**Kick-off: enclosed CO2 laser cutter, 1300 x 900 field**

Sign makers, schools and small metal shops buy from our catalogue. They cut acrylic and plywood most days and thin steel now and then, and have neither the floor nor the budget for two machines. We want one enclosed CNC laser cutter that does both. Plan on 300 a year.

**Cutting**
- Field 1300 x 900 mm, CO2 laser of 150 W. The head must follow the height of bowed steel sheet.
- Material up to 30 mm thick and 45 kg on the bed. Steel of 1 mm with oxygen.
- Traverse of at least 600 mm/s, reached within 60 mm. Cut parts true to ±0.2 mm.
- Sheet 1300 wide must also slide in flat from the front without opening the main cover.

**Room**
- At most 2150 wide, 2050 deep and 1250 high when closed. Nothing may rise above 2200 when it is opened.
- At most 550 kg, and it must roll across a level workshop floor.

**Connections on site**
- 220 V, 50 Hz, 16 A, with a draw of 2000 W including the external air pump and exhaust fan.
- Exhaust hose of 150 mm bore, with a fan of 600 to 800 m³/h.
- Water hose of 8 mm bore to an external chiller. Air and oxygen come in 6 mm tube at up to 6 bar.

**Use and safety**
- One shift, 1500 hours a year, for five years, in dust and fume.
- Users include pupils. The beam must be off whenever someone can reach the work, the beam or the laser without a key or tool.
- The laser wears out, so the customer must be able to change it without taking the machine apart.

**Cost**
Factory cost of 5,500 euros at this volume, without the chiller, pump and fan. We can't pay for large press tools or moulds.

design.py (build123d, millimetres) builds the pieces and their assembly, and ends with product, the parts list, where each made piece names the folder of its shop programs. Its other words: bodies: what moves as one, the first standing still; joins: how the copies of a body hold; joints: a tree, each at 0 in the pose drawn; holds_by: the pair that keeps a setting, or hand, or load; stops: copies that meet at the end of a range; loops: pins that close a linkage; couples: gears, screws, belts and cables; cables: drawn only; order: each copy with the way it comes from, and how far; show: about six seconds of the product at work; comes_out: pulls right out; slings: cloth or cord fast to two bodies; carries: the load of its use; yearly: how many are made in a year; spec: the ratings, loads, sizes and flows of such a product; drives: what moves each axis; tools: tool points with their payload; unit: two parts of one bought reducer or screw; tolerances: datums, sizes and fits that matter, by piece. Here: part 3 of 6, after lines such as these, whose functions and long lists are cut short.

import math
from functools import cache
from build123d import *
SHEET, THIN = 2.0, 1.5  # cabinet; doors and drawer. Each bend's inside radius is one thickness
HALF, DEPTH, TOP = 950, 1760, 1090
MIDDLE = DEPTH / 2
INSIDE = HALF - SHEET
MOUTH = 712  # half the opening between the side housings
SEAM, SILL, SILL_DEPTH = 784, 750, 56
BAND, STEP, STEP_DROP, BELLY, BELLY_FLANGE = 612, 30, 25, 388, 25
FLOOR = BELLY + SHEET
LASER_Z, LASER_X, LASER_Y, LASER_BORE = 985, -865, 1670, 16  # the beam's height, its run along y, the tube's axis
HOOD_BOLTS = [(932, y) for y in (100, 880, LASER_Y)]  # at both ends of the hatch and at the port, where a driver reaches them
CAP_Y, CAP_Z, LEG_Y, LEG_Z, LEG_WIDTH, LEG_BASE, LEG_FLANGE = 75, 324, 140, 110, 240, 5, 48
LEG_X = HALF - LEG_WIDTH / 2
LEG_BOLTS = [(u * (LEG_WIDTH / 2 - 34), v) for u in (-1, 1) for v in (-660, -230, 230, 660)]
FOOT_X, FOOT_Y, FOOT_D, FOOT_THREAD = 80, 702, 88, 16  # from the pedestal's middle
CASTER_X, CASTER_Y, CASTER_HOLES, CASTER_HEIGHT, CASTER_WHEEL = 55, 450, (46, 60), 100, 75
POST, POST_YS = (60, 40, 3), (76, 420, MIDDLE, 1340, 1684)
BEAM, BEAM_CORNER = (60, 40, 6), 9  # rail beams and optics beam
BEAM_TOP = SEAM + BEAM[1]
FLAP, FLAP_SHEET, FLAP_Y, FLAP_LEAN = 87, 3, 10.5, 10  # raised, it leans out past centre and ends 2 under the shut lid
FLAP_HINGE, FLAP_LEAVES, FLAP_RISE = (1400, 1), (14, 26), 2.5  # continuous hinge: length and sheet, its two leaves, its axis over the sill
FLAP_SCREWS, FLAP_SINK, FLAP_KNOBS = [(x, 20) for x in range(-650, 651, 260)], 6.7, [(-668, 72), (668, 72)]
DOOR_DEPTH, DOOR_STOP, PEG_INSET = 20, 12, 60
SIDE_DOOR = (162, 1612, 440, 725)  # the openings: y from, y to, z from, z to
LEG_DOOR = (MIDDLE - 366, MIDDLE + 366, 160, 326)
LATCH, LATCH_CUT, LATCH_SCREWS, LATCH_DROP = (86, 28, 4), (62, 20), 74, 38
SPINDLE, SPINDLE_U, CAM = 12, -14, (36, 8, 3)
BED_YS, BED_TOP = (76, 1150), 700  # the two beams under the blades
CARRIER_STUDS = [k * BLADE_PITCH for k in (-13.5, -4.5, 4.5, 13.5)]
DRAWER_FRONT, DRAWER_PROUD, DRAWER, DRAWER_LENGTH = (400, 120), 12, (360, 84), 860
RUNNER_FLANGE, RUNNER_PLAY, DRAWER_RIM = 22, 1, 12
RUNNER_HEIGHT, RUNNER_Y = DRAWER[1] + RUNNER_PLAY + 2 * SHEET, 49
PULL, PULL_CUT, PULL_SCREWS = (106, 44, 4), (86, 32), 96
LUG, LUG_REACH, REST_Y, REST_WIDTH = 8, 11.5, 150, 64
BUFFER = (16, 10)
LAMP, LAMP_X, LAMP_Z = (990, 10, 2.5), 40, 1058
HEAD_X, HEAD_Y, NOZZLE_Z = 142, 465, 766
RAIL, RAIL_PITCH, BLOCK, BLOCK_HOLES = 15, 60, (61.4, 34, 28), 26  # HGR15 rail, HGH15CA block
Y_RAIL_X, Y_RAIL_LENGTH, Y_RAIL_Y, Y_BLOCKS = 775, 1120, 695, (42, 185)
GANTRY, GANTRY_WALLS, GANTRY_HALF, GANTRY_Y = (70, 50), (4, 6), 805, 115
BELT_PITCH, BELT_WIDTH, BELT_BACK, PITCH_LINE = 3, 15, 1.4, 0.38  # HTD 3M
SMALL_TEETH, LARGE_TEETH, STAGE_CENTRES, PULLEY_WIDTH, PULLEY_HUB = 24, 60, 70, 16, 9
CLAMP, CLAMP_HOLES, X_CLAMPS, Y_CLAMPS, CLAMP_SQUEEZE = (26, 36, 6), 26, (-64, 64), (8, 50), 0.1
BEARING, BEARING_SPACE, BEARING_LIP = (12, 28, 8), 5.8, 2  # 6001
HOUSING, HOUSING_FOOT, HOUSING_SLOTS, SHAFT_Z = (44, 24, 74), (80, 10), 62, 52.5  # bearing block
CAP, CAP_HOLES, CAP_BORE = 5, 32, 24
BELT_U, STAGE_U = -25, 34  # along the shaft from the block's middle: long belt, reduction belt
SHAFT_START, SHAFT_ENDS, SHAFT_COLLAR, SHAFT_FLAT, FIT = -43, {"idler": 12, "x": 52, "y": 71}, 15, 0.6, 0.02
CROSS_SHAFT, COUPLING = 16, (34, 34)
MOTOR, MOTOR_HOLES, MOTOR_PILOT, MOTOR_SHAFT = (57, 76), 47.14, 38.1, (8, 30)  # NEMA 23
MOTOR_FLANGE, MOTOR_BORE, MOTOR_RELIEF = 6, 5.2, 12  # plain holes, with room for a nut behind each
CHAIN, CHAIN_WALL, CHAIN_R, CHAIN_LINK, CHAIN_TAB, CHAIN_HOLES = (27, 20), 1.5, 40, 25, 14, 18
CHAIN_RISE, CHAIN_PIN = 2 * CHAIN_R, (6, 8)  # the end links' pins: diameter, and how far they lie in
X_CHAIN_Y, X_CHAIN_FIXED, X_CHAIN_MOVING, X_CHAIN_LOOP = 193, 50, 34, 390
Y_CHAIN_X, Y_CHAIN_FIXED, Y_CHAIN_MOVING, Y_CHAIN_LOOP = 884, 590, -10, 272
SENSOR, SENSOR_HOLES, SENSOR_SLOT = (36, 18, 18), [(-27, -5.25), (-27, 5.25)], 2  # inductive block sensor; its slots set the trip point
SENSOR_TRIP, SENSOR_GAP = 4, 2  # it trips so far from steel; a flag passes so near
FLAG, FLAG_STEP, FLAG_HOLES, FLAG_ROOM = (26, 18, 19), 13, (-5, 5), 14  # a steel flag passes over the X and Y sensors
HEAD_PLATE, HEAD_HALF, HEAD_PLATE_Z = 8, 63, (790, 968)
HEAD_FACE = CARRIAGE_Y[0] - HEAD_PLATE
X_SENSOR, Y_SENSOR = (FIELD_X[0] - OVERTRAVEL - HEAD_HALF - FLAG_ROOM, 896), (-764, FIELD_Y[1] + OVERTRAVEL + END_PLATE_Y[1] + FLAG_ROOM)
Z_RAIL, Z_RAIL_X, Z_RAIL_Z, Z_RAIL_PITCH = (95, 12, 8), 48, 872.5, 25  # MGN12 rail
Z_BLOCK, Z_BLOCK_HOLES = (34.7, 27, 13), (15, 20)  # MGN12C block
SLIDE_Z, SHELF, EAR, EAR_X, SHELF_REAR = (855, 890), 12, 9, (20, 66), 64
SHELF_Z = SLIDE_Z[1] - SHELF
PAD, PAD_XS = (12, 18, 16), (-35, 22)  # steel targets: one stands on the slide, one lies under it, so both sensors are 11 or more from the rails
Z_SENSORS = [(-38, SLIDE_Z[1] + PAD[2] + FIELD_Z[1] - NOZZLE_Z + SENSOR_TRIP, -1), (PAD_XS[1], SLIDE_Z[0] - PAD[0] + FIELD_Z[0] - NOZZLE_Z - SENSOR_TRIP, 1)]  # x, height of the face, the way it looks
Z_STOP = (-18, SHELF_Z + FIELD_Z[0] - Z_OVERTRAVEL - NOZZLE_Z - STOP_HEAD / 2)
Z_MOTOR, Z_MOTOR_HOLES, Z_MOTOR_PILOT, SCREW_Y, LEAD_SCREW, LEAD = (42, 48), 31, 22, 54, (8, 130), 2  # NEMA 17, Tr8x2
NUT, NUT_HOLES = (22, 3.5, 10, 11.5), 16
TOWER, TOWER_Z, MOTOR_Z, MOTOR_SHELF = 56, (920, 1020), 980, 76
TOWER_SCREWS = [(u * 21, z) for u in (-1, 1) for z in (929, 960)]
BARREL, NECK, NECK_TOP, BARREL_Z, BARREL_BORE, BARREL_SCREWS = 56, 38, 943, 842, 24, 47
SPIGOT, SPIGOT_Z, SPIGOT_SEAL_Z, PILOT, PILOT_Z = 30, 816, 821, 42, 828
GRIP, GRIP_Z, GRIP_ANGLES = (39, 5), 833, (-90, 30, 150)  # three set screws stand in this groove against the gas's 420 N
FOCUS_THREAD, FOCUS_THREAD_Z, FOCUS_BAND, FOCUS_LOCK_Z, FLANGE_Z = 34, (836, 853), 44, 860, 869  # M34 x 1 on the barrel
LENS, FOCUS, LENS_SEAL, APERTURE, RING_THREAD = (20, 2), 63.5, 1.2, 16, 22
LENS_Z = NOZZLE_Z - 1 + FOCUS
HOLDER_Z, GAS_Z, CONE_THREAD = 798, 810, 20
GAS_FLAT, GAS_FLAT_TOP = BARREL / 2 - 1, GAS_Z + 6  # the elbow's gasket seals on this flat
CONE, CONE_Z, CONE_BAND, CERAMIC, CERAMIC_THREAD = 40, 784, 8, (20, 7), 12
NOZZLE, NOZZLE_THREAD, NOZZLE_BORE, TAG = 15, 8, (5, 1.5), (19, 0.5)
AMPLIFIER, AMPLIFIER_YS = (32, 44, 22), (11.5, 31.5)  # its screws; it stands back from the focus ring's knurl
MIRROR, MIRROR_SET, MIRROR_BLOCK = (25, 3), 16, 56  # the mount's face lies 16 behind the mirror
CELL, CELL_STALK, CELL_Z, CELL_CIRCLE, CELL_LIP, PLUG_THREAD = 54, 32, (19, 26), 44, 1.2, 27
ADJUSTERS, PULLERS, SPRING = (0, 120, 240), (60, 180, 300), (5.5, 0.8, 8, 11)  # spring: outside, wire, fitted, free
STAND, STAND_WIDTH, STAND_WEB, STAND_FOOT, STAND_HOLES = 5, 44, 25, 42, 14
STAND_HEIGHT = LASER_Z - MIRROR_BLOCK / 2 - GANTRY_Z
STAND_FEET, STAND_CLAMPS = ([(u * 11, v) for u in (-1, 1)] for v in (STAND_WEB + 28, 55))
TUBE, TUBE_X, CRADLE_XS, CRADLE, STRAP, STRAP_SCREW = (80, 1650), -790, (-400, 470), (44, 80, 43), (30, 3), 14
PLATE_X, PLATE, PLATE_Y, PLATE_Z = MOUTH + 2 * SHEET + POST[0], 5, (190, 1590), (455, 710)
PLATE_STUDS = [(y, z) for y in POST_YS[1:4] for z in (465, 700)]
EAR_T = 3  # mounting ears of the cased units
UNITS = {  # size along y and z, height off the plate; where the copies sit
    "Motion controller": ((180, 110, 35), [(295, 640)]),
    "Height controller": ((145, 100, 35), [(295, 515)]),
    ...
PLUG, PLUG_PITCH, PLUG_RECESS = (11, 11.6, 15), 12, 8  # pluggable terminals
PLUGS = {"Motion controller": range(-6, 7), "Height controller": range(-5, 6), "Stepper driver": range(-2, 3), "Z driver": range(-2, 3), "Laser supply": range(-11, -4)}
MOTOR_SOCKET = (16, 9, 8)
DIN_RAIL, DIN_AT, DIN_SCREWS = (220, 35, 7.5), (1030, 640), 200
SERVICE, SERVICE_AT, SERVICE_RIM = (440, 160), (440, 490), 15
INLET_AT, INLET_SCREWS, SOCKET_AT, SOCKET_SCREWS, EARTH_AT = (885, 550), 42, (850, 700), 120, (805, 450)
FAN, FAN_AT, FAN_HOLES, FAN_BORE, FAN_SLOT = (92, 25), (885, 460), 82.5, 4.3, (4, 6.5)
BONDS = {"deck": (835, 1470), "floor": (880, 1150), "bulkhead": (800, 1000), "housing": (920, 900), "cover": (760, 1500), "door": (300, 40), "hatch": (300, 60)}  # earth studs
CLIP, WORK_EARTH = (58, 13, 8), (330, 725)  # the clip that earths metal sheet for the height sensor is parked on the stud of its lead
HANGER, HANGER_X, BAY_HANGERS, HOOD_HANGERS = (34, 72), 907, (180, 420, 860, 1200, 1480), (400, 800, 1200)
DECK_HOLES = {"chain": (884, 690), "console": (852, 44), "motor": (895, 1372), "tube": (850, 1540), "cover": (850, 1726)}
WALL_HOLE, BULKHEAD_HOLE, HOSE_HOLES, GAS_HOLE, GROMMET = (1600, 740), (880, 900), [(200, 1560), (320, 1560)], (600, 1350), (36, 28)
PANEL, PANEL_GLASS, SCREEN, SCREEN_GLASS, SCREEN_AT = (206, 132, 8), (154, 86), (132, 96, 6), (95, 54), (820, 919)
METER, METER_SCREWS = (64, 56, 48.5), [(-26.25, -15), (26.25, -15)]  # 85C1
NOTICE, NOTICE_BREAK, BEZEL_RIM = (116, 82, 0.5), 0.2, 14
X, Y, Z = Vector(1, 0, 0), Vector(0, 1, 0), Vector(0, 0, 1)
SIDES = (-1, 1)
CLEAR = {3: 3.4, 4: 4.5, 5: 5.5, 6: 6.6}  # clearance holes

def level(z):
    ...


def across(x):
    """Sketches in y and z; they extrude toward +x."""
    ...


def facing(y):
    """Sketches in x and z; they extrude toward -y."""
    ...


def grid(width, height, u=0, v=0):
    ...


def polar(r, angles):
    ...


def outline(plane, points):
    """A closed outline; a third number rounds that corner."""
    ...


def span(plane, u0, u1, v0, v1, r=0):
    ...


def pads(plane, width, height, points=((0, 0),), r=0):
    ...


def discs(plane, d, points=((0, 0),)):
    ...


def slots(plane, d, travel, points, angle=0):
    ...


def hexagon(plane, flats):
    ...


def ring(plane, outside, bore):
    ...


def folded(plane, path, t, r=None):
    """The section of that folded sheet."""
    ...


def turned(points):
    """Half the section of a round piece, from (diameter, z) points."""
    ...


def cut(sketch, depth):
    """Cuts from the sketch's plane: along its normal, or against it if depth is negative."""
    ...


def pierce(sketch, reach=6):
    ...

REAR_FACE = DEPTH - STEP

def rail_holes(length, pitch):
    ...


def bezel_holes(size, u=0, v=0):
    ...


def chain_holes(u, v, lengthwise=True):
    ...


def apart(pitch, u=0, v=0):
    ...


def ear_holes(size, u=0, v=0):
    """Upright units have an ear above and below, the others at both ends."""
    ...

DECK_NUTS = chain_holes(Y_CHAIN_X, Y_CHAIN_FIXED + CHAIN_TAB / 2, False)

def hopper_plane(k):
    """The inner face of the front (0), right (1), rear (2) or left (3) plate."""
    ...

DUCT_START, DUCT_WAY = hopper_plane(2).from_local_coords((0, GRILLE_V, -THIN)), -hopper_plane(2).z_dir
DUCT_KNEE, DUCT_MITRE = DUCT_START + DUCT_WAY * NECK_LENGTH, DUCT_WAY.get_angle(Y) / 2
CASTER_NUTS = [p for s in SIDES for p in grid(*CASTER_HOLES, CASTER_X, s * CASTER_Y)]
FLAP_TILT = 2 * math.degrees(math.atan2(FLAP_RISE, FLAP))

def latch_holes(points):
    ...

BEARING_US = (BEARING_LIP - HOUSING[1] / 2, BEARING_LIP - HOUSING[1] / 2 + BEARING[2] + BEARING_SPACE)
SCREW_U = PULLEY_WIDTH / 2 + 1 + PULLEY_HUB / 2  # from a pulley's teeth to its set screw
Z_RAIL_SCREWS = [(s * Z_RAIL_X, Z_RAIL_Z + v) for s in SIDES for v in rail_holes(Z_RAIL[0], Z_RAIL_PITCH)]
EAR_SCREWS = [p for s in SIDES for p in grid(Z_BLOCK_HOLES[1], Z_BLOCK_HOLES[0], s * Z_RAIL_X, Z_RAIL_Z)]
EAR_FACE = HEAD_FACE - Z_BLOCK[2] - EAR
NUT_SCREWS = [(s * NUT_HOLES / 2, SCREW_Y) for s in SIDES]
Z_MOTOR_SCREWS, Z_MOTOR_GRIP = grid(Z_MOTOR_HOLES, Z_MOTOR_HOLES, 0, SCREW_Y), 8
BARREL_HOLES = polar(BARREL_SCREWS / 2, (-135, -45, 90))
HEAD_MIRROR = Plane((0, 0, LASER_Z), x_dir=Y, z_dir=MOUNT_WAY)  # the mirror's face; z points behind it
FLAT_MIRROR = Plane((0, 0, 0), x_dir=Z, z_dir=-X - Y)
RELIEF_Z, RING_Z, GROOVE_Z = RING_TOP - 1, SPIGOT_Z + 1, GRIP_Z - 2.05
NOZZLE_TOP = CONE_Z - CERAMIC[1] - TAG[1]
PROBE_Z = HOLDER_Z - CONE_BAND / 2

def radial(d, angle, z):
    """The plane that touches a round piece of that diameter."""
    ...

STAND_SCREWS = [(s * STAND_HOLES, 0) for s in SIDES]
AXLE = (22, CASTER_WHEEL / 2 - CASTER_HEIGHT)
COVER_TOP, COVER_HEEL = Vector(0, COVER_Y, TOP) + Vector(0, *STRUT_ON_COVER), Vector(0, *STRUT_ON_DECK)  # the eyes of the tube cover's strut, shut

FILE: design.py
@cache
def make_buffer():
    with BuildPart() as part:
        revolve(turned([(0, -6), (4, -6), (4, 0), (BUFFER[0], 0), (BUFFER[0], BUFFER[1], 1), (0, BUFFER[1])]), Axis.Z)
    return part.part


@cache
def make_lock_body():
    with BuildPart() as part:
        extrude(pads(level(0), *LATCH[:2], r=3), amount=LATCH[2])
        extrude(pads(level(0), LATCH_CUT[0] - 1, LATCH_CUT[1] - 1, r=2), amount=-14)
        pierce(discs(level(0), SPINDLE + 0.1, [(SPINDLE_U, 0)]), DOOR_DEPTH)
        pierce(span(level(0), SPINDLE_U, SPINDLE_U + CAM[0] + 1, -CAM[1] / 2 - 0.2, CAM[1] / 2 + 0.2), DOOR_DEPTH)
        cut(discs(level(0), 3, latch_holes([(0, 0)])), LATCH[2] - 0.3)
    return part.part


@cache
def make_lock_handle():
    """The key frees it, and a quarter turn takes its cam from behind the door frame; origin on the spindle."""
    deep = -DOOR_DEPTH - SHEET
    with BuildPart() as part:
        extrude(pads(level(LATCH[2]), LATCH_CUT[0], 15, [(-SPINDLE_U, 0)], 3), amount=3)
        extrude(discs(level(LATCH[2]), SPINDLE), amount=deep - CAM[2] - LATCH[2])
        ramp = [(CAM[1] / 2, deep - CAM[2]), (CAM[1] / 2, deep - 1), (1, deep)]
        extrude(outline(facing(0), ramp + [(-u, w) for u, w in ramp[::-1]]), amount=-CAM[0])
        cut(ring(level(LATCH[2] + 3), SPINDLE - 1, SPINDLE - 2), -0.5)  # the lock's cylinder and its keyway
        cut(pads(level(LATCH[2] + 3), 1.5, 6), -8)
    return part.part


@cache
def make_pull():
    with BuildPart() as part:
        extrude(pads(level(0), *PULL[:2], r=2), amount=PULL[2])
        extrude(pads(level(0), PULL_CUT[0] - 1, PULL_CUT[1] - 1, r=2), amount=-18)
        cut(pads(level(PULL[2]), PULL_CUT[0] - 4, PULL_CUT[1] - 4, r=1), -PULL[2] - 16.5)
        extrude(pads(level(PULL[2]), PULL_CUT[0] - 4, 9, [(0, PULL_CUT[1] / 2 - 6)]), amount=-2)
        cut(discs(level(0), 3, apart(PULL_SCREWS)), PULL[2] - 0.3)
    return part.part


@cache
def make_lamp():
    with BuildPart() as part:
        extrude(pads(level(0), *LAMP[:2]), amount=LAMP[2] - 1.5)
        extrude(pads(level(0), 5, 5, [(x, 0) for x in rail_holes(LAMP[0], 16.5)]), amount=LAMP[2])
    return part.part


@cache
def make_reed_switch():
    with BuildPart() as part:
        revolve(turned([(0, -18), (8, -18), (8, 0), (12, 0), (12, 1), (0, 1)]), Axis.Z)
    return part.part


def display(size, glass, lift, keys):
    with BuildPart() as part:
        extrude(pads(level(0), *size[:2], r=4), amount=size[2])
        chamfer(part.edges().group_by(Axis.Z)[-1], 2)
        extrude(pads(level(0), size[0] - 2 * BEZEL_RIM, size[1] - 2 * BEZEL_RIM, r=2), amount=-24)
        cut(pads(level(size[2]), *glass, [(0, lift)]), -2)
        cut(discs(level(0), 3, bezel_holes(size)), 5)
        if keys:
            extrude(pads(level(size[2]), 13, 11, [(k * 19, lift - glass[1] / 2 - 12) for k in range(-2, 3)], 2), amount=1)
    return part.part


@cache
def make_touch_panel():
    return display(PANEL, PANEL_GLASS, 11, True)


@cache
def make_height_screen():
    return display(SCREEN, SCREEN_GLASS, 0, False)


@cache
def make_glass(size):
    with BuildPart() as part:
        extrude(pads(level(0), *size), amount=1.5)
    return part.part


def control(head):
    """A 22 mm control unit with its contact block."""
    with BuildPart() as part:
        revolve(turned([(0, -42), (20, -42), (20, -14), (22, -14), (22, 0), *head]), Axis.Z)
    return part.part


@cache
def make_stop_button():
    return control([(30, 0), (30, 10), (26, 12), (26, 22), (40, 24), (40, 33, 3), (20, 36), (0, 36)])


@cache
def make_start_button():
    return control([(29, 0), (29, 11, 2), (23, 11), (23, 13, 1), (0, 13)])


@cache
def make_key_switch():
    with BuildPart() as part:
        add(control([(29, 0), (29, 12, 2), (0, 12)]))
        extrude(pads(facing(1), 20, 16, [(0, 18)], 5), amount=2)
    return part.part


@cache
def make_usb_socket():
    with BuildPart() as part:
        add(control([(28, 0), (28, 4, 2), (0, 4)]))
        cut(pads(level(4), 12.5, 5.2), -9)
    return part.part


@cache
def make_meter():
    with BuildPart() as part:
        extrude(pads(level(0), *METER[:2], r=2), amount=9)
        extrude(discs(level(0), METER[2]), amount=-28)
        cut(pads(level(9), 56, 32, [(0, 8)], 1), -1)
        cut(discs(level(0), 3, METER_SCREWS), 6)
    return part.part


# ---------------------------------------------------------------- bought parts of the axes
def rail_section(width, height, groove, play=0.0):
    half, top, mid = width / 2 + play, height + play, height - 2.2 * groove
    right = [(half, 0), (half, mid - groove + play), (half - groove, mid), (half, mid + groove - play), (half, top)]
    return right + [(-u, v) for u, v in right[::-1]]


def rail(length, width, height, pitch, screw, sink):
    spots = [(u, 0) for u in rail_holes(length, pitch)]
    with BuildPart() as part:
        extrude(outline(across(0), rail_section(width, height, width / 8)), amount=length / 2, both=True)
        cut(discs(level(0), screw + 0.5, spots), height)
        cut(discs(level(height), sink[0], spots), -sink[1])
    return part.part


def rail_block(size, width, height, clear, screw, holes, depth):
    """Origin on the rail's underside."""
    with BuildPart() as part:
        extrude(span(across(0), -size[1] / 2, size[1] / 2, clear, size[2], 0.5), amount=size[0] * 0.32, both=True)
        extrude(span(across(0), 0.5 - size[1] / 2, size[1] / 2 - 0.5, clear, size[2] - 0.6, 1), amount=size[0] / 2, both=True)  # end caps and wipers
        pierce(outline(across(0), rail_section(width, height, width / 8, 0.05)), size[0])
        cut(discs(level(size[2]), screw, grid(*holes)), -depth)
    return part.part


RAIL_SINK, Z_RAIL_SINK = (7.5, 5.3), (6, 4.5)


@cache
def make_main_rail(length):
    return rail(length, RAIL, RAIL, RAIL_PITCH, 4, RAIL_SINK)


@cache
def make_main_block():
    return rail_block(BLOCK, RAIL, RAIL, 4.3, 4, (BLOCK_HOLES, BLOCK_HOLES), 5)


@cache
def make_z_rail():
    return rail(*Z_RAIL, Z_RAIL_PITCH, 3, Z_RAIL_SINK)


@cache
def make_z_block():
    return rail_block(Z_BLOCK, *Z_RAIL[1:], 2, 3, Z_BLOCK_HOLES, 3.5)


@cache
def make_pulley(teeth, bore):
    """Origin in the middle of the teeth; the set screws lie along x and y."""
    d, half = teeth * BELT_PITCH / math.pi - 2 * PITCH_LINE, PULLEY_WIDTH / 2
    hub = 22 if teeth == SMALL_TEETH else 30
    with BuildPart() as part:
        revolve(turned([(bore, -half - 1), (d + 5, -half - 1), (d + 5, -half), (d, -half), (d, half), (d + 5, half), (d + 5, half + 1), (hub, half + 1), (hub, half + 1 + PULLEY_HUB), (bore, half + 1 + PULLEY_HUB)]), Axis.Z)
        pierce(discs(level(0), 1.9, polar(d / 2 - 0.35, [k * 360 / teeth for k in range(teeth)])), half)
        cut(discs(across(0), 4, [(0, SCREW_U)]), hub)
        cut(discs(facing(0), 4, [(0, SCREW_U)]), -hub)
    return part.part


@cache
def make_belt(r0, r1, centres):
    """Round two pulleys on x. Only its back is drawn, and a long belt, whose two ends lie under the clamps, is one loop."""
    lean = math.degrees(math.acos((r0 - r1) / centres))
    with BuildPart() as part:
        for back, mode in ((BELT_BACK, Mode.ADD), (0, Mode.SUBTRACT)):
            a, b = polar(r0 + back, (lean, 180, -lean)), [(centres + u, v) for u, v in polar(r1 + back, (-lean, 0, lean))]
            with BuildSketch():
                with BuildLine():
                    ThreePointArc(*a)
                    Line(a[2], b[0])
                    ThreePointArc(*b)
                    Line(b[2], a[0])
                make_face()
            extrude(amount=BELT_WIDTH / 2, both=True, mode=mode)
    return part.part


def stepper(size, pilot, screw, holes, shaft_d, socket, relief=0):
    """Origin in its face, the shaft toward +z."""
    with BuildPart() as part:
        extrude(pads(level(0), size[0], size[0], r=4), amount=-MOTOR_FLANGE)
        extrude(pads(level(0), size[0] - 0.6, size[0] - 0.6, r=size[0] / 4), amount=10 - size[1])
        extrude(pads(level(10 - size[1]), size[0], size[0], r=size[0] / 5), amount=-10)
        extrude(discs(level(0), pilot), amount=1.6)
        cut(discs(level(0), screw, grid(holes, holes)), -MOTOR_FLANGE)
        if relief:
            cut(discs(level(-MOTOR_FLANGE), relief, grid(holes, holes)), -size[1])
        cut(discs(level(1.6), shaft_d + 0.1), 8 - size[1])
        extrude(pads(socket, *MOTOR_SOCKET[:2], r=1), amount=MOTOR_SOCKET[2])  # the lead's keyed plug in its socket
        extrude(pads(socket, 3, 2, [(0, MOTOR_SOCKET[1] / 2)]), amount=MOTOR_SOCKET[2])
    return part.part


@cache
def make_motor():
    return stepper(MOTOR, MOTOR_PILOT, MOTOR_BORE, MOTOR_HOLES, MOTOR_SHAFT[0], Plane((0, 0, -MOTOR[1]), x_dir=X, z_dir=-Z), MOTOR_RELIEF)


@cache
def make_motor_shaft():
    with BuildPart() as part:
        extrude(discs(level(9.7 - MOTOR[1]), MOTOR_SHAFT[0]), amount=MOTOR[1] - 9.7 + MOTOR_SHAFT[1])
        cut(span(across(MOTOR_SHAFT[0] / 2 - 0.5), -4, 4, 3, MOTOR_SHAFT[1]), 1)
    return part.part


@cache
def make_z_motor():
    return stepper(Z_MOTOR, Z_MOTOR_PILOT, 3, Z_MOTOR_HOLES, LEAD_SCREW[0], facing(-Z_MOTOR[0] / 2) * Pos(0, 5 - Z_MOTOR[1]))


@cache
def make_lead_screw():
    with BuildPart() as part:
        revolve(turned([(0, 9.7 - Z_MOTOR[1]), (LEAD_SCREW[0], 9.7 - Z_MOTOR[1]), (LEAD_SCREW[0], LEAD_SCREW[1] - 1), (LEAD_SCREW[0] - 2, LEAD_SCREW[1]), (0, LEAD_SCREW[1])]), Axis.Z)
    return part.part


@cache
def make_lead_nut():
    with BuildPart() as part:
        revolve(turned([(LEAD_SCREW[0] + 0.1, -NUT[3]), (NUT[2], -NUT[3]), (NUT[2], 0), (NUT[0] - 0.2, 0), (NUT[0] - 0.2, NUT[1]), (LEAD_SCREW[0] + 0.1, NUT[1])]), Axis.Z)
        cut(discs(level(0), 3, [(s * NUT_HOLES / 2, 0) for s in SIDES]), NUT[1])
    return part.part


COUPLING_SCREWS = grid(24.4, COUPLING[1] / 2)


@cache
def make_coupling(side):
    """One half of a split coupling, so that the cross shaft lifts out for a change of belt."""
    half = COUPLING[1] / 2
    with BuildPart() as part:
        revolve(turned([(BEARING[0], -half), (COUPLING[0], -half), (COUPLING[0], half), (CROSS_SHAFT, half), (CROSS_SHAFT, 0), (BEARING[0], 0)]), Axis.Z)
        split(bisect_by=Plane((0, side * 0.75, 0), z_dir=side * Y))
        cut(discs(facing(0), 4, COUPLING_SCREWS), -COUPLING[0])
        cut(discs(facing(0), CLEAR[4], COUPLING_SCREWS), 5)
        cut(discs(facing(-5), 7.4, COUPLING_SCREWS), COUPLING[0])
    return part.part

@cache
def make_chain(loop, end):
    """Drag chain: the fixed end at the origin, the loop so far toward -x, the moving end at x = end."""
    (width, height), middle = CHAIN, CHAIN[1] / 2 + CHAIN_R
    runs = [(k, 0, 0) for k in range(0, 8 - round(loop), -CHAIN_LINK)] + [(end - k, CHAIN_RISE + height, 180) for k in range(0, round(end + loop) - 8, CHAIN_LINK)]
    bend = [(-loop - (CHAIN_R + height / 2) * math.sin(math.radians(a)), middle - (CHAIN_R + height / 2) * math.cos(math.radians(a)), -a) for a in (18, 54, 90, 126, 162)]
    with BuildPart() as part:
        with BuildSketch(facing(width / 2)):
            with BuildLine():
                Line((0, height / 2), (-loop, height / 2))
                ThreePointArc((-loop, height / 2), (-loop - CHAIN_R, middle), (-loop, middle + CHAIN_R))
                Line((-loop, middle + CHAIN_R), (end, middle + CHAIN_R))
            trace(line_width=height)
            with Locations(*[Location((u - CHAIN_LINK * 0.6, v), a) for u, v, a in runs if u - CHAIN_LINK * 0.6 > -loop], *[Location((u, v), a) for u, v, a in bend]):
                RegularPolygon(5, 4, mode=Mode.SUBTRACT)  # the gaps between the links
            with Locations((-CHAIN_PIN[1], height / 2), (end - CHAIN_PIN[1], CHAIN_RISE + height / 2)):
                Circle(CHAIN_PIN[0] / 2, mode=Mode.SUBTRACT)
        extrude(amount=CHAIN_WALL)
        mirror(about=Plane.XZ)
        bars = [(u - 4, v + w) for u, v, a in runs if u not in (0, end) for w in ((0.75, height - 0.75) if a == 0 else (-0.75, 0.75 - height))]
        extrude(pads(facing(0), 8, CHAIN_WALL, bars), amount=width / 2 - 1, both=True)
        extrude(discs(facing(0), 2.5, [(u - loop, v + middle) for r in (CHAIN_R - height / 2 + 1.6, CHAIN_R + height / 2 - 1.6) for u, v in polar(r, (126, 162, 198, 234))]), amount=width / 2 - 1, both=True)
    return part.part


@cache
def make_chain_end():
    """The mounting link: the chain's side plates hang on its two pins."""
    inner = CHAIN[0] / 2 - CHAIN_WALL
    with BuildPart() as part:
        extrude(span(level(0), 0.5, CHAIN_TAB, 0, CHAIN[0] / 2), amount=2)
        extrude(span(facing(inner), -CHAIN_TAB, 3, 0, CHAIN[1] - 4, 1), amount=1.5)
        extrude(discs(facing(inner), CHAIN_PIN[0] - 0.04, [(-CHAIN_PIN[1], CHAIN[1] / 2)]), amount=-CHAIN_WALL)
        mirror(about=Plane.XZ)
        cut(discs(level(0), CLEAR[3], chain_holes(CHAIN_TAB / 2, 0)), 2)
    return part.part


@cache
def make_sensor():
    """Origin under its front end, which points along x."""
    with BuildPart() as part:
        extrude(span(level(0), -SENSOR[0], 0, -SENSOR[1] / 2, SENSOR[1] / 2, 1), amount=SENSOR[2])
        cut(slots(level(0), CLEAR[3], SENSOR_SLOT, SENSOR_HOLES), SENSOR[2])
        cut(slots(level(SENSOR[2]), 6, SENSOR_SLOT, SENSOR_HOLES), -3)
    return part.part


# ---------------------------------------------------------------- bought optics and head fittings
TUBE_CAP = 36


@cache
def make_laser_tube():
    """Discharge bore, water jacket and gas reservoir; the beam leaves at the origin, toward -z."""
    d, length = TUBE
    end = length - TUBE_CAP
    with BuildPart() as part:
        revolve(turned([(11, TUBE_CAP), (30, TUBE_CAP), (30, 70), (d, 140, 30), (d, end - 40, 20), (34, end - 25), (34, end), (11, end)]), Axis.Z)
        revolve(turned([(32, 145), (d - 5, 145), (d - 5, end - 62), (32, end - 62)]), Axis.Z, mode=Mode.SUBTRACT)
        revolve(turned([(15, 150), (28, 150), (28, end - 66), (15, end - 66)]), Axis.Z, mode=Mode.SUBTRACT)
        for z, way in ((175, 1), (end - 90, -1)):  # water out on top, water in underneath
            extrude(discs(across(way * 15), 9, [(0, z)]), amount=way * 45)
            cut(discs(across(way * 10), 6, [(0, z)]), way * 50)
    return part.part


@cache
def make_tube_end():
    """Electrode and cavity mirror."""
    with BuildPart() as part:
        revolve(turned([(14, 0), (34, 0, 1), (34, TUBE_CAP), (0, TUBE_CAP), (0, 6), (14, 6)]), Axis.Z)
    return part.part


@cache
def make_anode_cap():
    """Origin at the tube's end; the lead enters along y."""
    with BuildPart() as part:
        revolve(turned([(0, 4), (42, 4, 3), (42, -TUBE_CAP - 14), (33, -TUBE_CAP - 14), (33, 0), (0, 0)]), Axis.Z)
        cut(discs(facing(0), 6.2, [(0, -TUBE_CAP / 2)]), -TUBE_CAP)
    return part.part


@cache
def make_nozzle_tag():
    with BuildPart() as part:
        extrude(discs(level(0), NOZZLE), amount=TAG[1])
        extrude(span(level(0), 0, TAG[0], -2, 2, 1), amount=TAG[1])
        pierce(discs(level(0), NOZZLE_THREAD + 0.4))
    return part.part


@cache
def make_lens():
    with BuildPart() as part:
        extrude(discs(level(0), LENS[0]), amount=LENS[1])
    return part.part


ADJUSTER = (18, 9, 5)  # thread, knob's diameter and height


@cache
def make_adjuster():
    """Origin at its tip."""
    with BuildPart() as part:
        revolve(turned([(0, 0), (2, 0), (4, 1), (4, ADJUSTER[0]), (ADJUSTER[1], ADJUSTER[0]), (ADJUSTER[1], ADJUSTER[0] + ADJUSTER[2]), (0, ADJUSTER[0] + ADJUSTER[2])]), Axis.Z)
        cut(discs(level(ADJUSTER[0]), 1, polar(ADJUSTER[1] / 2, range(0, 360, 30))), ADJUSTER[2])
    return part.part


@cache
def make_ceramic():
    with BuildPart() as part:
        revolve(turned([(NOZZLE_THREAD, 0), (CERAMIC[0], 0), (CERAMIC[0], CERAMIC[1]), (CERAMIC_THREAD, CERAMIC[1]), (CERAMIC_THREAD, CERAMIC[1] + 8), (6, CERAMIC[1] + 8), (6, 6.5), (NOZZLE_THREAD, 6.5)]), Axis.Z)
    return part.part


@cache
def make_gas_elbow():
    """Its thread points to -z, its tube socket to +x."""
    with BuildPart() as part:
        extrude(discs(level(0), 5), amount=-5)
        extrude(hexagon(level(0), 9), amount=5)
        extrude(discs(across(-6), 12, [(0, 10)]), amount=24)
        cut(discs(level(-5), 2.5), 15)
        cut(discs(across(-2), 6, [(0, 10)]), 20)
    return part.part


@cache
def make_probe_socket():
    with BuildPart() as part:
        revolve(turned([(0, -5), (4, -5), (4, 0), (6.3, 0), (6.3, 20), (0, 20)]), Axis.Z)
        extrude(hexagon(level(9), 8), amount=7)
    return part.part


@cache
def make_amplifier():
    """Origin between its screws, z outward."""
    with BuildPart() as part:
        extrude(span(level(0), -AMPLIFIER[0] / 2, AMPLIFIER[0] / 2, 6 - AMPLIFIER[1], 6, 2), amount=AMPLIFIER[2])
        cut(discs(level(0), CLEAR[3], [(y - sum(AMPLIFIER_YS) / 2, 0) for y in AMPLIFIER_YS]), AMPLIFIER[2])
        cut(discs(level(AMPLIFIER[2]), 6, [(y - sum(AMPLIFIER_YS) / 2, 0) for y in AMPLIFIER_YS]), -2)
    return part.part


# ---------------------------------------------------------------- bought electrics and services
@cache
def make_unit(name):
    """A cased unit on its ears, with cooling slots and a row of terminals along its upper edge, or down the middle of an upright one."""
    size = length, width, height = UNITS[name][0]
    upright = length < width
    with BuildPart() as part:
        extrude(pads(level(0), length + 24 * (not upright), width + 24 * upright, r=2), amount=EAR_T)
        extrude(pads(level(0), length, width, r=2), amount=height)
        pierce(discs(level(0), CLEAR[4], ear_holes(size)))
        if upright:
            cut(pads(level(height), 12, width - 14), -PLUG_RECESS)
            cut(pads(across(length / 2), 3, height - 12, [(u, height / 2) for u in rail_holes(width, 8)]), -8)
        else:
            cut(pads(level(height), 3, width / 2, [(u, -width / 10) for u in rail_holes(length - 10, 9)]), -1)
            cut(pads(level(height), length - 12, 12, [(0, width / 2 - 6)]), -PLUG_RECESS)
    return part.part


def plug_spot(name, k):
    """Terminal k, counted from the middle of a unit's row."""
    length, width, _ = UNITS[name][0]
    return (0, PLUG_PITCH * k) if length < width else (PLUG_PITCH * k, width / 2 - 6)


@cache
def make_plugs(name):
    """The unit's row of plugs in their header; each has two screws."""
    floor, row = UNITS[name][0][2] - PLUG_RECESS, [plug_spot(name, k) for k in PLUGS[name]]
    with BuildPart() as part:
        extrude(span(level(floor), row[0][0] - PLUG[1] / 2, row[-1][0] + PLUG[1] / 2, row[0][1] - PLUG[1] / 2, row[-1][1] + PLUG[1] / 2), amount=PLUG_RECESS)
        extrude(pads(level(floor), PLUG[0], PLUG[0], row), amount=PLUG[2])
        cut(discs(level(floor + PLUG[2]), 3, [(u + s * 2.5, v + 3.5) for u, v in row for s in SIDES]), -1.5)
    return part.part


DIN_SECTION = [(-DIN_RAIL[1] / 2, DIN_RAIL[2]), (-12.5, DIN_RAIL[2]), (-12.5, 1), (12.5, 1), (12.5, DIN_RAIL[2]), (DIN_RAIL[1] / 2, DIN_RAIL[2])]
DIN_UNITS = {"Breaker": (-70, 36, 82, 74), "Control fuse": (-42, 17.5, 80, 62), "Contactor": (-8, 45, 78, 86), "Terminal block": (54, 62, 50, 46)}  # place on the rail, size


@cache
def make_din_rail():
    with BuildPart() as part:
        extrude(folded(across(0), DIN_SECTION, 1, 0.8), amount=DIN_RAIL[0] / 2, both=True)
        pierce(discs(level(0), CLEAR[4], [(s * DIN_SCREWS / 2, 0) for s in SIDES]))
    return part.part


@cache
def make_din_unit(name):
    _, width, length, height = DIN_UNITS[name]
    right = [(15, 4), (length / 2, 4), (length / 2, height - 22), (length / 4, height - 22), (length / 4, height)]
    hook = [(15, DIN_RAIL[2] - 1), (DIN_RAIL[1] / 2, DIN_RAIL[2] - 1), (DIN_RAIL[1] / 2, DIN_RAIL[2])]
    side = hook[::-1] + right
    with BuildPart() as part:
        extrude(outline(across(0), side + [(-u, v) for u, v in side[::-1]]), amount=width / 2, both=True)
        cut(discs(level(height - 22), 6, [(u, s * length * 0.375) for u in rail_holes(width + 12, 14) for s in SIDES]), -5)
    return part.part


def flanged(flange, body, depth, screw, pitch):
    """A socket that is screwed on from outside."""
    with BuildPart() as part:
        extrude(pads(level(0), *flange[:2], r=3), amount=flange[2])
        extrude(pads(level(0), *body, r=2), amount=-depth)
        cut(discs(level(0), CLEAR[screw], apart(pitch)), flange[2])
        cut(pads(level(flange[2]), 29, 21, [(u, 0) for u in rail_holes(body[0], 52)], 2), -16)
    return part.part


@cache
def make_mains_inlet():
    return flanged((54, 32, 3), (32, 24), 28, 3, INLET_SCREWS)


@cache
def make_sockets():
    return flanged((146, 86, 7), (102, 52), 26, 4, SOCKET_SCREWS)


@cache
def make_fan():
    """Frame and impeller in one, with flat blades."""
    size, depth = FAN
    with BuildPart() as part:
        extrude(pads(level(0), size, size, r=5), amount=depth)
        cut(discs(level(0), size - 4), depth)
        cut(discs(level(0), FAN_BORE, grid(FAN_HOLES, FAN_HOLES)), depth)
        extrude(discs(level(0), 36), amount=depth - 2)
        with PolarLocations(size / 4, 4):
            Box(size / 2 - 2, 3, 3, align=(Align.CENTER, Align.CENTER, Align.MIN))
        with Locations((0, 0, depth / 2 + 1)), PolarLocations(28, 7):
            Box(26, 20, 1.2, rotation=(35, 0, 0))
    return part.part


@cache
def make_hanger():
    """Hangs from its adhesive foot at the origin; the cables run through it along y."""
    half, drop = HANGER[0] / 2, HANGER[1]
    with BuildPart() as part:
        extrude(pads(level(0), HANGER[0], 28, r=2), amount=-2)
        extrude(folded(facing(0), [(half, -1), (half, -drop), (-half, -drop), (-half, -10)], 1.5), amount=5, both=True)
    return part.part


@cache
def make_bulkhead_fitting(stub, bore):
    """Collar outside, thread through the plate, a stub on each side."""
    with BuildPart() as part:
        revolve(turned([(bore, -34), (stub, -34), (stub, -14), (16, -14), (16, 0), (16, 6), (stub, 6), (stub, 24), (bore, 24)]), Axis.Z)
        extrude(hexagon(level(0), 21), amount=6)
        cut(discs(level(0), bore), 6)
    return part.part


@cache
def make_gauge():
    with BuildPart() as part:
        revolve(turned([(0, -26), (10, -26), (10, -14), (16, -14), (16, 0), (52, 0), (52, 24, 2), (46, 24), (46, 22), (0, 22)]), Axis.Z)
    return part.part


VALVE_PORTS = [(-30, 0), (30, 0), (0, 0), (48, 8)]  # air, oxygen, outlet, gauge


@cache
def make_valve_block():
    with BuildPart() as part:
        extrude(pads(level(0), 110, 30, r=2), amount=26)
        extrude(pads(level(2), 24, 28, [(s * 30, 27) for s in SIDES], 3), amount=26)
        extrude(discs(level(26), 12, VALVE_PORTS), amount=12)
        cut(discs(level(38), 6, VALVE_PORTS), -14)
        cut(discs(level(0), 4, [(s * 45, 0) for s in SIDES]), 10)
    return part.part


FLOW_PORTS = [(-15, 0), (15, 0)]


@cache
def make_flow_switch():
    with BuildPart() as part:
        extrude(pads(level(0), 60, 32, r=8), amount=28)
        extrude(discs(level(28), 9, FLOW_PORTS), amount=18)
        cut(discs(level(46), 6, FLOW_PORTS), -24)
        cut(discs(level(0), 4, [(s * 20, 0) for s in SIDES]), 10)
    return part.part


# ---------------------------------------------------------------- where each copy sits, what holds it, and when it goes in
PLACES, BODIES, JOINS, ORDER = {}, {"frame": []}, [], []
WHEELS, CLAMPS, BUFFERS, EARTHS, LOCKS, CLIP_STUDS = {}, {}, {}, {}, [], []
HERE = Location()


def aim(point, way):
    return Plane(point, z_dir=way).location


def spots(plane, points, lift=0.0, at=HERE, flip=False):
    """Places on a face, lifted along its normal."""
    return [at * plane.location * Pos(u, v, lift) * Rot(180 * flip, 0, 0) for u, v in points]


def toward(at, way=Z):
    return (at * Pos(way)).position - at.position


def listed(vector):
    return [round(v, 4) for v in vector]


def copies(piece, places, body="frame"):
    """Books the places of some copies and gives their names."""
    places = places if isinstance(places, list) else [places]
    names = [f"{piece}-{len(PLACES.setdefault(piece, [])) + k + 1}" for k in range(len(places))]
    PLACES[piece] += places
    BODIES.setdefault(body, []).extend(names)
    return names


def step(steps, names, way=Z, travel=100, **how):
    steps.append({"put": list(names), **(how or {"from": listed(way), "travel": travel})})


def join(names, to, how):
    JOINS.extend([name, other, how] for name in names for other in to)


def put(steps, piece, places, way=None, travel=30, body="frame", weld=(), **how):
    """Places copies and puts them in; with no way given, they come along the z axis of the first."""
    names = copies(piece, places, body)
    step(steps, names, way or toward(PLACES[piece][-len(names)]), travel, **how)
    join(names, weld, "weld")
    return names


def fit(steps, name, inner, way=Z, travel=100, **how):
    """Builds a group aside, then puts it in."""
    steps.append({"group": name, "steps": inner})
    step(steps, [f"@{name}"], way, travel, **how)


def clinch(steps, d, places, sheet, body="frame"):
    join(put(steps, f"Clinch nut M{d}", places, travel=10, body=body), sheet, "press")


def bond(steps, name, plane, at, t, sheet, body="frame"):
    """An earth stud, flush in the sheet's outer face, which is that plane."""
    place = spots(plane, [at], flip=True)[0]
    join(put(steps, "Bonding stud", place, plane.z_dir, body=body), sheet, "press")
    put(steps, "Bonding nut", place * Pos(0, 0, t), travel=10, body=body)
    EARTHS[name] = tuple((place * Pos(0, 0, 8)).position)


def door_plane(side, opening):
    return Plane((side * HALF, (opening[0] + opening[1]) / 2, opening[2]), x_dir=side * Y, z_dir=side * X)


def door_frames(steps, piece, side, opening, wall):
    at = door_plane(side, opening).location
    put(steps, piece, [at, at * Pos(0, opening[3] - opening[2]) * Rot(0, 0, 180)], -side * X, 40, weld=wall)


def pedestal(side):
    at, steps, turn = Pos(side * LEG_X, MIDDLE) * Rot(0, 0, 90 - 90 * side), [], Rot(0, 0, 180)
    base = put(steps, "Pedestal base", at * Pos(0, 0, LEG_Z))
    clinch(steps, 6, spots(level(LEG_Z + LEG_BASE), CASTER_NUTS, at=at), base)
    feet = [(FOOT_X, s * FOOT_Y) for s in SIDES]
    put(steps, "Foot nut", spots(level(LEG_Z + LEG_BASE), feet, at=at), weld=base)
    walls = []
    for piece, place in (("Pedestal outer wall", at), ("Pedestal inner wall", at * turn)):
        inner = []
        wall = put(inner, piece, place)
        clinch(inner, 6, spots(level(BELLY - SHEET), [p for p in LEG_BOLTS if p[0] > 0], at=place, flip=True), wall)
        if not walls:
            door_frames(inner, "Short door frame", side, LEG_DOOR, wall)
        fit(steps, f"{piece.lower()} {side:+}", inner, Z, 300)
        join(wall, base, "weld")
        walls += wall
    for place in (at, at * turn):
        put(steps, "Pedestal end", place, toward(place, -Y), 100, weld=base + walls)
    for s in SIDES:
        caster = at * Pos(CASTER_X, s * CASTER_Y, LEG_Z) * Rot(0, 0, 90 - 90 * side)
        step(steps, copies("Caster fork", caster) + copies("Caster wheel", caster * Pos(0, *AXLE) * Rot(0, 90, 0)), -Z, 30)
        put(steps, "Cabinet bolt", spots(level(-3), grid(*CASTER_HOLES), at=caster, flip=True))
    put(steps, "Foot locknut", spots(level(LEG_Z), feet, at=at, flip=True))
    put(steps, "Foot", spots(level(0), feet, at=at), -Z, 70)
    fit(ORDER, f"pedestal {side:+}", steps)


FLAP_AXIS = Pos(0, FLAP_Y, SILL + FLAP_RISE)
FLAP_AT = FLAP_AXIS * Rot(-FLAP_TILT, 0, 0)


def cabinet_body():
    steps, walls = [], {}
    floor = put(steps, "Floor", HERE)
    bond(steps, "floor", Plane((*BONDS["floor"], BELLY), z_dir=-Z), (0, 0), SHEET, floor)
    runner_x = DRAWER[0] / 2 + RUNNER_PLAY + SHEET
    put(steps, "Runner", [Pos(s * runner_x, RUNNER_Y, FLOOR + RUNNER_HEIGHT / 2) * Rot(0, 90 + 90 * s, 0) for s in SIDES], Z, 100, weld=floor)
    for side, hand in zip(SIDES, ("Left", "Right")):
        inner, stands = [], lambda ys: [Pos(side * (PLATE_X - POST[0] / 2), y, FLOOR) for y in ys]
        walls[side] = wall = put(inner, f"{hand} bay wall", HERE)
        clinch(inner, 6, spots(level(SEAM - SHEET), [(side * x, y) for x, y in HOOD_BOLTS], flip=True), wall)
        posts = put(inner, "Post", stands(POST_YS), -Z, 60, weld=wall)
        if side > 0:
            clinch(inner, 3, spots(level(SEAM - SHEET), DECK_NUTS, flip=True), wall)
            bond(inner, "deck", Plane((*BONDS["deck"], SEAM - SHEET), z_dir=-Z), (0, 0), SHEET, wall)
            for post, y in zip(posts, POST_YS):
                if studs := [p for p in PLATE_STUDS if p[0] == y]:
                    put(inner, "Weld stud", spots(across(PLATE_X), studs), weld=[post])
        fit(steps, f"{hand.lower()} bay", inner, Z, 400)
        join(wall + posts, floor, "weld")
    both = walls[-1] + walls[1]
    funnel = []
    back = put(funnel, "Hopper rear", hopper_plane(2).location)
    flanks = [put(funnel, f"Hopper {hand}", hopper_plane(k).location, -hopper_plane(k).z_dir, 60, weld=back)[0] for k, hand in ((1, "right"), (3, "left"))]
    front = put(funnel, "Hopper front", hopper_plane(0).location, -hopper_plane(0).z_dir, 60, weld=flanks)
    neck = put(funnel, "Duct neck", Plane(DUCT_KNEE, x_dir=X, z_dir=-DUCT_WAY).location, DUCT_WAY, 60, weld=back)
    fit(steps, "hopper", funnel, Z, 400)
    beams = put(steps, "Bed beam", [Pos(0, y, BED_TOP - POST[0] / 2) * Rot(0, 0, a) for y, a in zip(BED_YS, (0, 180))], Z, 200, weld=both)
    for beam, y, s in zip(beams, BED_YS, SIDES):
        put(steps, "Weld stud", spots(level(BED_TOP), [(x, y - s * 8) for x in CARRIER_STUDS]), weld=[beam])
    CLIP_STUDS.extend(put(steps, "Weld stud", spots(across(MOUTH), [WORK_EARTH], flip=True), weld=walls[1]))
    JOINS.extend([a, b, "weld"] for a, b in zip([*front, *back, *flanks], [*beams, *walls[1], *walls[-1]]))
    pipe = put(steps, "Duct pipe", Plane(DUCT_KNEE, x_dir=-X, z_dir=Y).location, Y, 750, weld=neck)
    deck = put(steps, "Rear deck", HERE, Y, 620, weld=both + beams[1:])
    inner = []
    rear = put(inner, "Rear panel", HERE)
    clinch(inner, 4, spots(facing(REAR_FACE - SHEET), grid(SERVICE[0] - SERVICE_RIM, SERVICE[1] - SERVICE_RIM, *SERVICE_AT)) + spots(facing(DEPTH - SHEET), apart(SOCKET_SCREWS, *SOCKET_AT)), rear)
    clinch(inner, 3, spots(facing(REAR_FACE - SHEET), apart(INLET_SCREWS, *INLET_AT)), rear)
    join(put(inner, "Earth stud", spots(facing(REAR_FACE), [EARTH_AT]), Y), rear, "press")
    fit(steps, "rear", inner, Y, 100)
    join(rear, floor + both + deck + pipe, "weld")
    ends = put(steps, "Front panel", HERE, -Y, 100, weld=floor + both) + rear
    inner, leaves = [], copies("Sill leaf", FLAP_AXIS) + copies("Flap leaf", FLAP_AT, "flap")
    step(inner, leaves)
    clinch(inner, 3, spots(level(FLAP_RISE - FLAP_HINGE[1]), FLAP_SCREWS, at=FLAP_AT, flip=True), leaves[1:], "flap")
    fit(steps, "flap hinge", inner, Z, 60)
    join(leaves[:1], ends[:1], "weld")
    for side, hand in zip(SIDES, ("Left", "Right")):
        inner = []
        panel = put(inner, f"{hand} side panel", Pos(INSIDE if side > 0 else -HALF))
        door_frames(inner, "Long door frame", side, SIDE_DOOR, panel)
        fit(steps, f"{hand.lower()} side", inner, side * X, 60)
        join(panel, floor + ends + walls[side], "weld")
    optics = put(steps, "Optics beam", Pos(0, LASER_Y, SEAM + BEAM[1] / 2), weld=both + deck)
    put(steps, "Strut lug", Plane(COVER_HEEL - X * (LUG / 2), x_dir=-Y, z_dir=X).location, Z, weld=deck)
    put(steps, "Riser", Pos(LASER_X, LASER_Y, BEAM_TOP + BEAM[1] / 2), weld=optics)
    for side, hand in zip(SIDES, ("Left", "Right")):
        put(steps, f"{hand} rail beam", Pos(side * Y_RAIL_X, 0, SEAM + BEAM[1] / 2), weld=walls[side] + optics)
    fit(ORDER, "body", steps, Z, 200)
    bolts = [(s * LEG_X + u, MIDDLE + v) for s in SIDES for u, v in LEG_BOLTS]
    for row in (bolts[:len(LEG_BOLTS)], bolts[len(LEG_BOLTS):]):
        put(ORDER, "Washer M6", spots(level(FLOOR), row), travel=120)
        put(ORDER, "Cabinet bolt", spots(level(FLOOR + 1.6), row), travel=120)
    put(ORDER, "Grommet", spots(level(SEAM), [*DECK_HOLES.values(), *HOSE_HOLES, GAS_HOLE]))
    put(ORDER, "Grommet", spots(across(MOUTH + SHEET), [WALL_HOLE]))
    join(put(ORDER, "Cable hanger", [Pos(HANGER_X, y, SEAM - SHEET) for y in BAY_HANGERS], path=[[0, 0, -100], [100, 0, 0]]), walls[1], "glue")


def drive_unit(steps, name, at, shaft_piece, on, body, rotor=None):
    """A bearing block with its shaft and pulley; with a rotor, also the motor and its reduction."""
    unit, spindle, out = [], [], toward(at, Y)
    axis = at * Plane((0, 0, SHAFT_Z), x_dir=Z, z_dir=Y).location
    face = at * Plane((0, HOUSING[1] / 2, SHAFT_Z), x_dir=X, z_dir=Y).location
    block, = put(unit, "Bearing block", at, body=on)
    shaft_name = put(spindle, shaft_piece, axis, body=body)
    for u, s in zip(BEARING_US, SIDES):
        rings = copies("Bearing inner ring", axis * Pos(0, 0, u), body), copies("Bearing outer ring", axis * Pos(0, 0, u), on)
        if s > 0:
            put(spindle, "Spacer ring", axis * Pos(0, 0, u - BEARING_SPACE), out, 80, on)
        step(spindle, rings[0] + rings[1], s * out, 70)
        join(rings[0], shaft_name, "press")
    fit(unit, f"{name} spindle", spindle, out, 60)
    put(unit, "Motor plate" if rotor else "Bearing cap", face, out, 70, on)
    put(unit, "Cap screw", spots(level(CAP), grid(CAP_HOLES, CAP_HOLES), at=face), body=on)

    def pulley(piece, place, shaft_d, flat, turning, coming):
        names = put(unit, piece, place, coming, 45, turning)
        for way, seat in ((X, shaft_d / 2 - flat), (Y, shaft_d / 2)):
            put(unit, "Pulley set screw, thread lock", place * aim(way * (seat + 5) + Z * SCREW_U, way), travel=15, body=turning)
        return names[0]

    wheels = {"long": pulley("Belt pulley", axis * Pos(0, 0, BELT_U) * Rot(180, 0, 0), BEARING[0], SHAFT_FLAT, body, -out)}
    if rotor:
        motor = at * Plane((STAGE_CENTRES, HOUSING[1] / 2, SHAFT_Z), x_dir=Z, z_dir=Y).location
        wheels["motor"] = copies("Motor", motor, on) + copies("Motor shaft", motor, rotor)
        step(unit, wheels["motor"], -out, 40)
        corners = grid(MOTOR_HOLES, MOTOR_HOLES)
        put(unit, "Washer M5", spots(level(CAP), corners, at=motor), body=on)
        put(unit, "Motor screw", spots(level(CAP + 1), corners, at=motor), body=on)
        put(unit, "Motor nut", spots(level(-MOTOR_FLANGE), corners, at=motor, flip=True), travel=MOTOR[1], body=on)
        wheels["small"] = pulley("Motor pulley", motor * Pos(0, 0, STAGE_U - HOUSING[1] / 2) * Rot(180, 0, 0), MOTOR_SHAFT[0], 0.5, rotor, out)
        wheels["large"] = pulley("Large pulley", axis * Pos(0, 0, STAGE_U), BEARING[0], SHAFT_FLAT, body, out)
        wheels["belt"] = put(unit, "Reduction belt", face * Pos(0, 0, STAGE_U - HOUSING[1] / 2), body=on, in_place="wound")[0]
    fit(steps, f"{name} unit", unit, Z, 100)
    feet = [(s * HOUSING_SLOTS / 2, 0) for s in SIDES]
    put(steps, "Washer M6", spots(level(HOUSING_FOOT[1]), feet, at=at), body=on)
    put(steps, "Block screw", spots(level(HOUSING_FOOT[1] + 1.6), feet, at=at), body=on)
    return {**wheels, "at": listed(axis.position), "axis": listed(out), "shaft": shaft_name, "block": block, "rotor at": listed((at * Pos(STAGE_CENTRES, 0, SHAFT_Z)).position)}


def main_rail(steps, piece, length, at, on, blocks, moving, way, travel):
    put(steps, piece, at, body=on)
    put(steps, "Rail screw", spots(level(RAIL - RAIL_SINK[1]), [(u, 0) for u in rail_holes(length, RAIL_PITCH)], at=at), body=on)
    for u in blocks:
        put(steps, "Rail block", at * Pos(u, 0), way, travel, moving)


def sensor(steps, piece, at, body):
    put(steps, piece, at, body=body)
    put(steps, "Sensor screw", spots(level(SENSOR[2] - 3), SENSOR_HOLES, at=at), body=body)


def flag(steps, screws, shift, body):
    """At the plane of its screws, shifted along its slots."""
    put(steps, "Sensor flag", screws * Pos(0, shift), body=body)
    put(steps, "Flag screw, thread lock", spots(level(SHEET), [(u, 0) for u in FLAG_HOLES], at=screws), body=body)


def belt_clamps(steps, places, way, body):
    names = put(steps, "Belt clamp", places, way, 40, body)
    put(steps, "Clamp screw", [p for at in places for p in spots(level(CLAMP[2]), [(0, s * CLAMP_HOLES / 2) for s in SIDES], at=at)], body=body)
    return names


def chain(steps, piece, at, end, on, moving):
    ends = []
    for place, body in ((at, on), (at * Pos(end, 0, CHAIN_RISE), moving)):
        ends += put(steps, "Chain end", place, body=body)
        put(steps, "Chain screw, thread lock", spots(level(2), chain_holes(CHAIN_TAB / 2, 0), at=place), body=body)
    join(put(steps, piece, at, body=on, in_place="threaded"), ends, "linked")


def mirror_mount(steps, name, at, body):
    """Three springs pull the cell against three adjusting screws."""
    cell = []
    put(cell, "Mirror cell", at, body=body)
    put(cell, "Mirror", at, travel=40, body=body)
    put(cell, "Mirror plug", at, travel=40, body=body)
    put(cell, "Adjuster locknut", spots(level(CELL_Z[1]), polar(CELL_CIRCLE / 2, ADJUSTERS), at=at), body=body)
    put(cell, "Adjuster", spots(level(MIRROR_SET), polar(CELL_CIRCLE / 2, ADJUSTERS), at=at), body=body)
    fit(steps, f"{name} cell", cell, toward(at), 40)
    put(steps, "Mirror spring", spots(level(CELL_Z[1]), polar(CELL_CIRCLE / 2, PULLERS), at=at), body=body)
    put(steps, "Spring screw, thread lock", spots(level(CELL_Z[1] + SPRING[2]), polar(CELL_CIRCLE / 2, PULLERS), at=at), body=body)


def on_stand(steps, name, at, body, cradle=False):
    inner, top = [], at * Pos(0, 0, STAND_HEIGHT)
    put(inner, "Stand top", at, body=body)
    put(inner, "Cradle" if cradle else "Mirror block", top if cradle else top * Pos(0, 0, MIRROR_BLOCK / 2), body=body)
    put(inner, "Cradle screw" if cradle else "Stand top screw", spots(level(-STAND), STAND_SCREWS, at=top, flip=True), body=body)
    put(inner, "Optics stand", at, toward(at, Y), 60, body)
    put(inner, "Washer M6", spots(facing(STAND_WEB + STAND), STAND_CLAMPS, at=at, flip=True), body=body)
    put(inner, "Height screw", spots(facing(STAND_WEB + STAND + 1.6), STAND_CLAMPS, at=at, flip=True), body=body)
    if not cradle:
        mirror_mount(inner, name, top * Pos(0, 0, MIRROR_BLOCK / 2) * FLAT_MIRROR.location, body)
    fit(steps, name, inner, Z, 60)
    put(steps, "Washer M6", spots(level(STAND), STAND_FEET, at=at), body=body)
    put(steps, "Stand screw", spots(level(STAND + 1.6), STAND_FEET, at=at), body=body)


GANTRY_AT, HEAD_AT = Pos(0, HEAD_Y), Pos(HEAD_X, HEAD_Y)

def cutting_head():
    steps, slide, tower, at = [], [], [], lambda z, y=0: HEAD_AT * Pos(0, y, z)
    face = HEAD_AT * facing(HEAD_FACE).location
    put(steps, "Head plate", at(0, HEAD_FACE), body="carriage")
    rails = [face * Pos(s * Z_RAIL_X, Z_RAIL_Z) * Rot(0, 0, 90) for s in SIDES]
    put(steps, "Z rail", rails, body="carriage")
    put(steps, "Z rail screw", spots(level(Z_RAIL[2] - Z_RAIL_SINK[1]), Z_RAIL_SCREWS, at=face), body="carriage")
    put(steps, "Z block", rails, Z, 130, "slide")
    put(steps, "Z stop screw, thread lock", face * Pos(*Z_STOP), body="carriage")
    for x, z, way in Z_SENSORS:
        sensor(steps, "Limit sensor", face * Pos(x, z) * Rot(0, 0, 90 * way), "carriage")
    edge = HEAD_FACE + HEAD_PLATE / 2
    flag(steps, HEAD_AT * Plane((-HEAD_HALF, edge, X_SENSOR[1]), x_dir=-Z, z_dir=-X).location, edge - (GANTRY_Y - GANTRY[0] / 2 - SENSOR[2] - SENSOR_GAP - SHEET) - FLAG_STEP, "carriage")
    put(slide, "Lens barrel", at(SPIGOT_Z), body="slide")
    put(slide, "Lens", at(LENS_Z), -Z, body="slide")
    put(slide, "Lens seal", at(LENS_Z - LENS_SEAL / 2), -Z, body="slide")
    put(slide, "Lens ring", at(RING_Z), -Z, body="slide")
    put(slide, "Focus ring", at(PILOT_Z), -Z, 60, "slide")
    put(slide, "Focus lock screw", HEAD_AT * radial(FOCUS_BAND - 0.1 + 12, GRIP_ANGLES[0], FOCUS_LOCK_Z).location, body="slide")
    put(slide, "Holder seal", at(SPIGOT_SEAL_Z), -Z, body="slide")
    put(slide, "Nozzle holder", at(HOLDER_Z), -Z, 40, "slide")
    for angle in GRIP_ANGLES:
        put(slide, "Holder set screw", HEAD_AT * radial(GRIP[0] + 16, angle, GRIP_Z).location, body="slide")
    for piece, z in (("Nozzle cone", CONE_Z), ("Ceramic ring", CONE_Z - CERAMIC[1]), ("Nozzle tag", NOZZLE_TOP), ("Nozzle", NOZZLE_Z)):
        put(slide, piece, at(z), -Z, body="slide")
    put(slide, "Gas elbow", HEAD_AT * Plane((-GAS_FLAT, 0, GAS_Z), x_dir=Z, z_dir=-X).location, body="slide")
    put(slide, "Probe socket", HEAD_AT * radial(CONE, 0, PROBE_Z).location, body="slide")
    shelf = put(slide, "Slide", at(SHELF_Z), Z, 100, "slide")
    for x, z, turn, way in ((PAD_XS[0], SLIDE_Z[1] + PAD[2] / 2, 0, Z), (PAD_XS[1], SLIDE_Z[0] - PAD[0] / 2, 90, -Z)):
        join(put(slide, "Sensor pad", HEAD_AT * Pos(x, EAR_FACE + PAD[1] / 2, z) * Rot(0, turn, 0), way, body="slide"), shelf, "glue")
    put(slide, "Barrel screw", spots(level(SLIDE_Z[1]), BARREL_HOLES, at=HEAD_AT), body="slide")
    fit(steps, "lens slide", slide, -Y, 100)
    put(steps, "Ear screw", spots(facing(EAR_FACE), EAR_SCREWS, at=HEAD_AT), body="slide")
    flank = HEAD_AT * across(BARREL / 2).location
    put(steps, "Gap amplifier", flank * Pos(sum(AMPLIFIER_YS) / 2, SHELF_Z + SHELF / 2), body="slide")
    put(steps, "Amplifier screw", spots(level(AMPLIFIER[2] - 2), [(y, SHELF_Z + SHELF / 2) for y in AMPLIFIER_YS], at=flank), body="slide")
    put(tower, "Head block", at(TOWER_Z[0]), body="carriage")
    motor = at(MOTOR_Z, SCREW_Y) * Rot(180, 0, 0)
    step(tower, copies("Z motor", motor, "carriage") + copies("Lead screw", motor, "z screw") + copies("Lead nut", at(SLIDE_Z[1], SCREW_Y), "slide"), Z, 150)
    put(tower, "Z motor screw", spots(level(MOTOR_Z - Z_MOTOR_GRIP), Z_MOTOR_SCREWS, at=HEAD_AT, flip=True), travel=70, body="carriage")
    mirror_mount(tower, "mirror 3", HEAD_AT * HEAD_MIRROR.location, "carriage")
    fit(steps, "tower", tower, Z, 130)
    put(steps, "Tower screw", spots(level(-HEAD_PLATE), TOWER_SCREWS, at=face, flip=True), body="carriage")
    put(steps, "Nut screw", spots(level(SHELF_Z), NUT_SCREWS, at=HEAD_AT, flip=True), body="slide")
    return steps


X_LOOPS = [s * (HEAD_X / 2 + s * X_CHAIN_LOOP) - X_CHAIN_FIXED for s in SIDES]
X_ENDS = [X_CHAIN_FIXED - s * HEAD_X - X_CHAIN_MOVING for s in SIDES]
Y_LOOP, Y_END = Y_CHAIN_FIXED - Y_CHAIN_LOOP, HEAD_Y + Y_CHAIN_MOVING - Y_CHAIN_FIXED
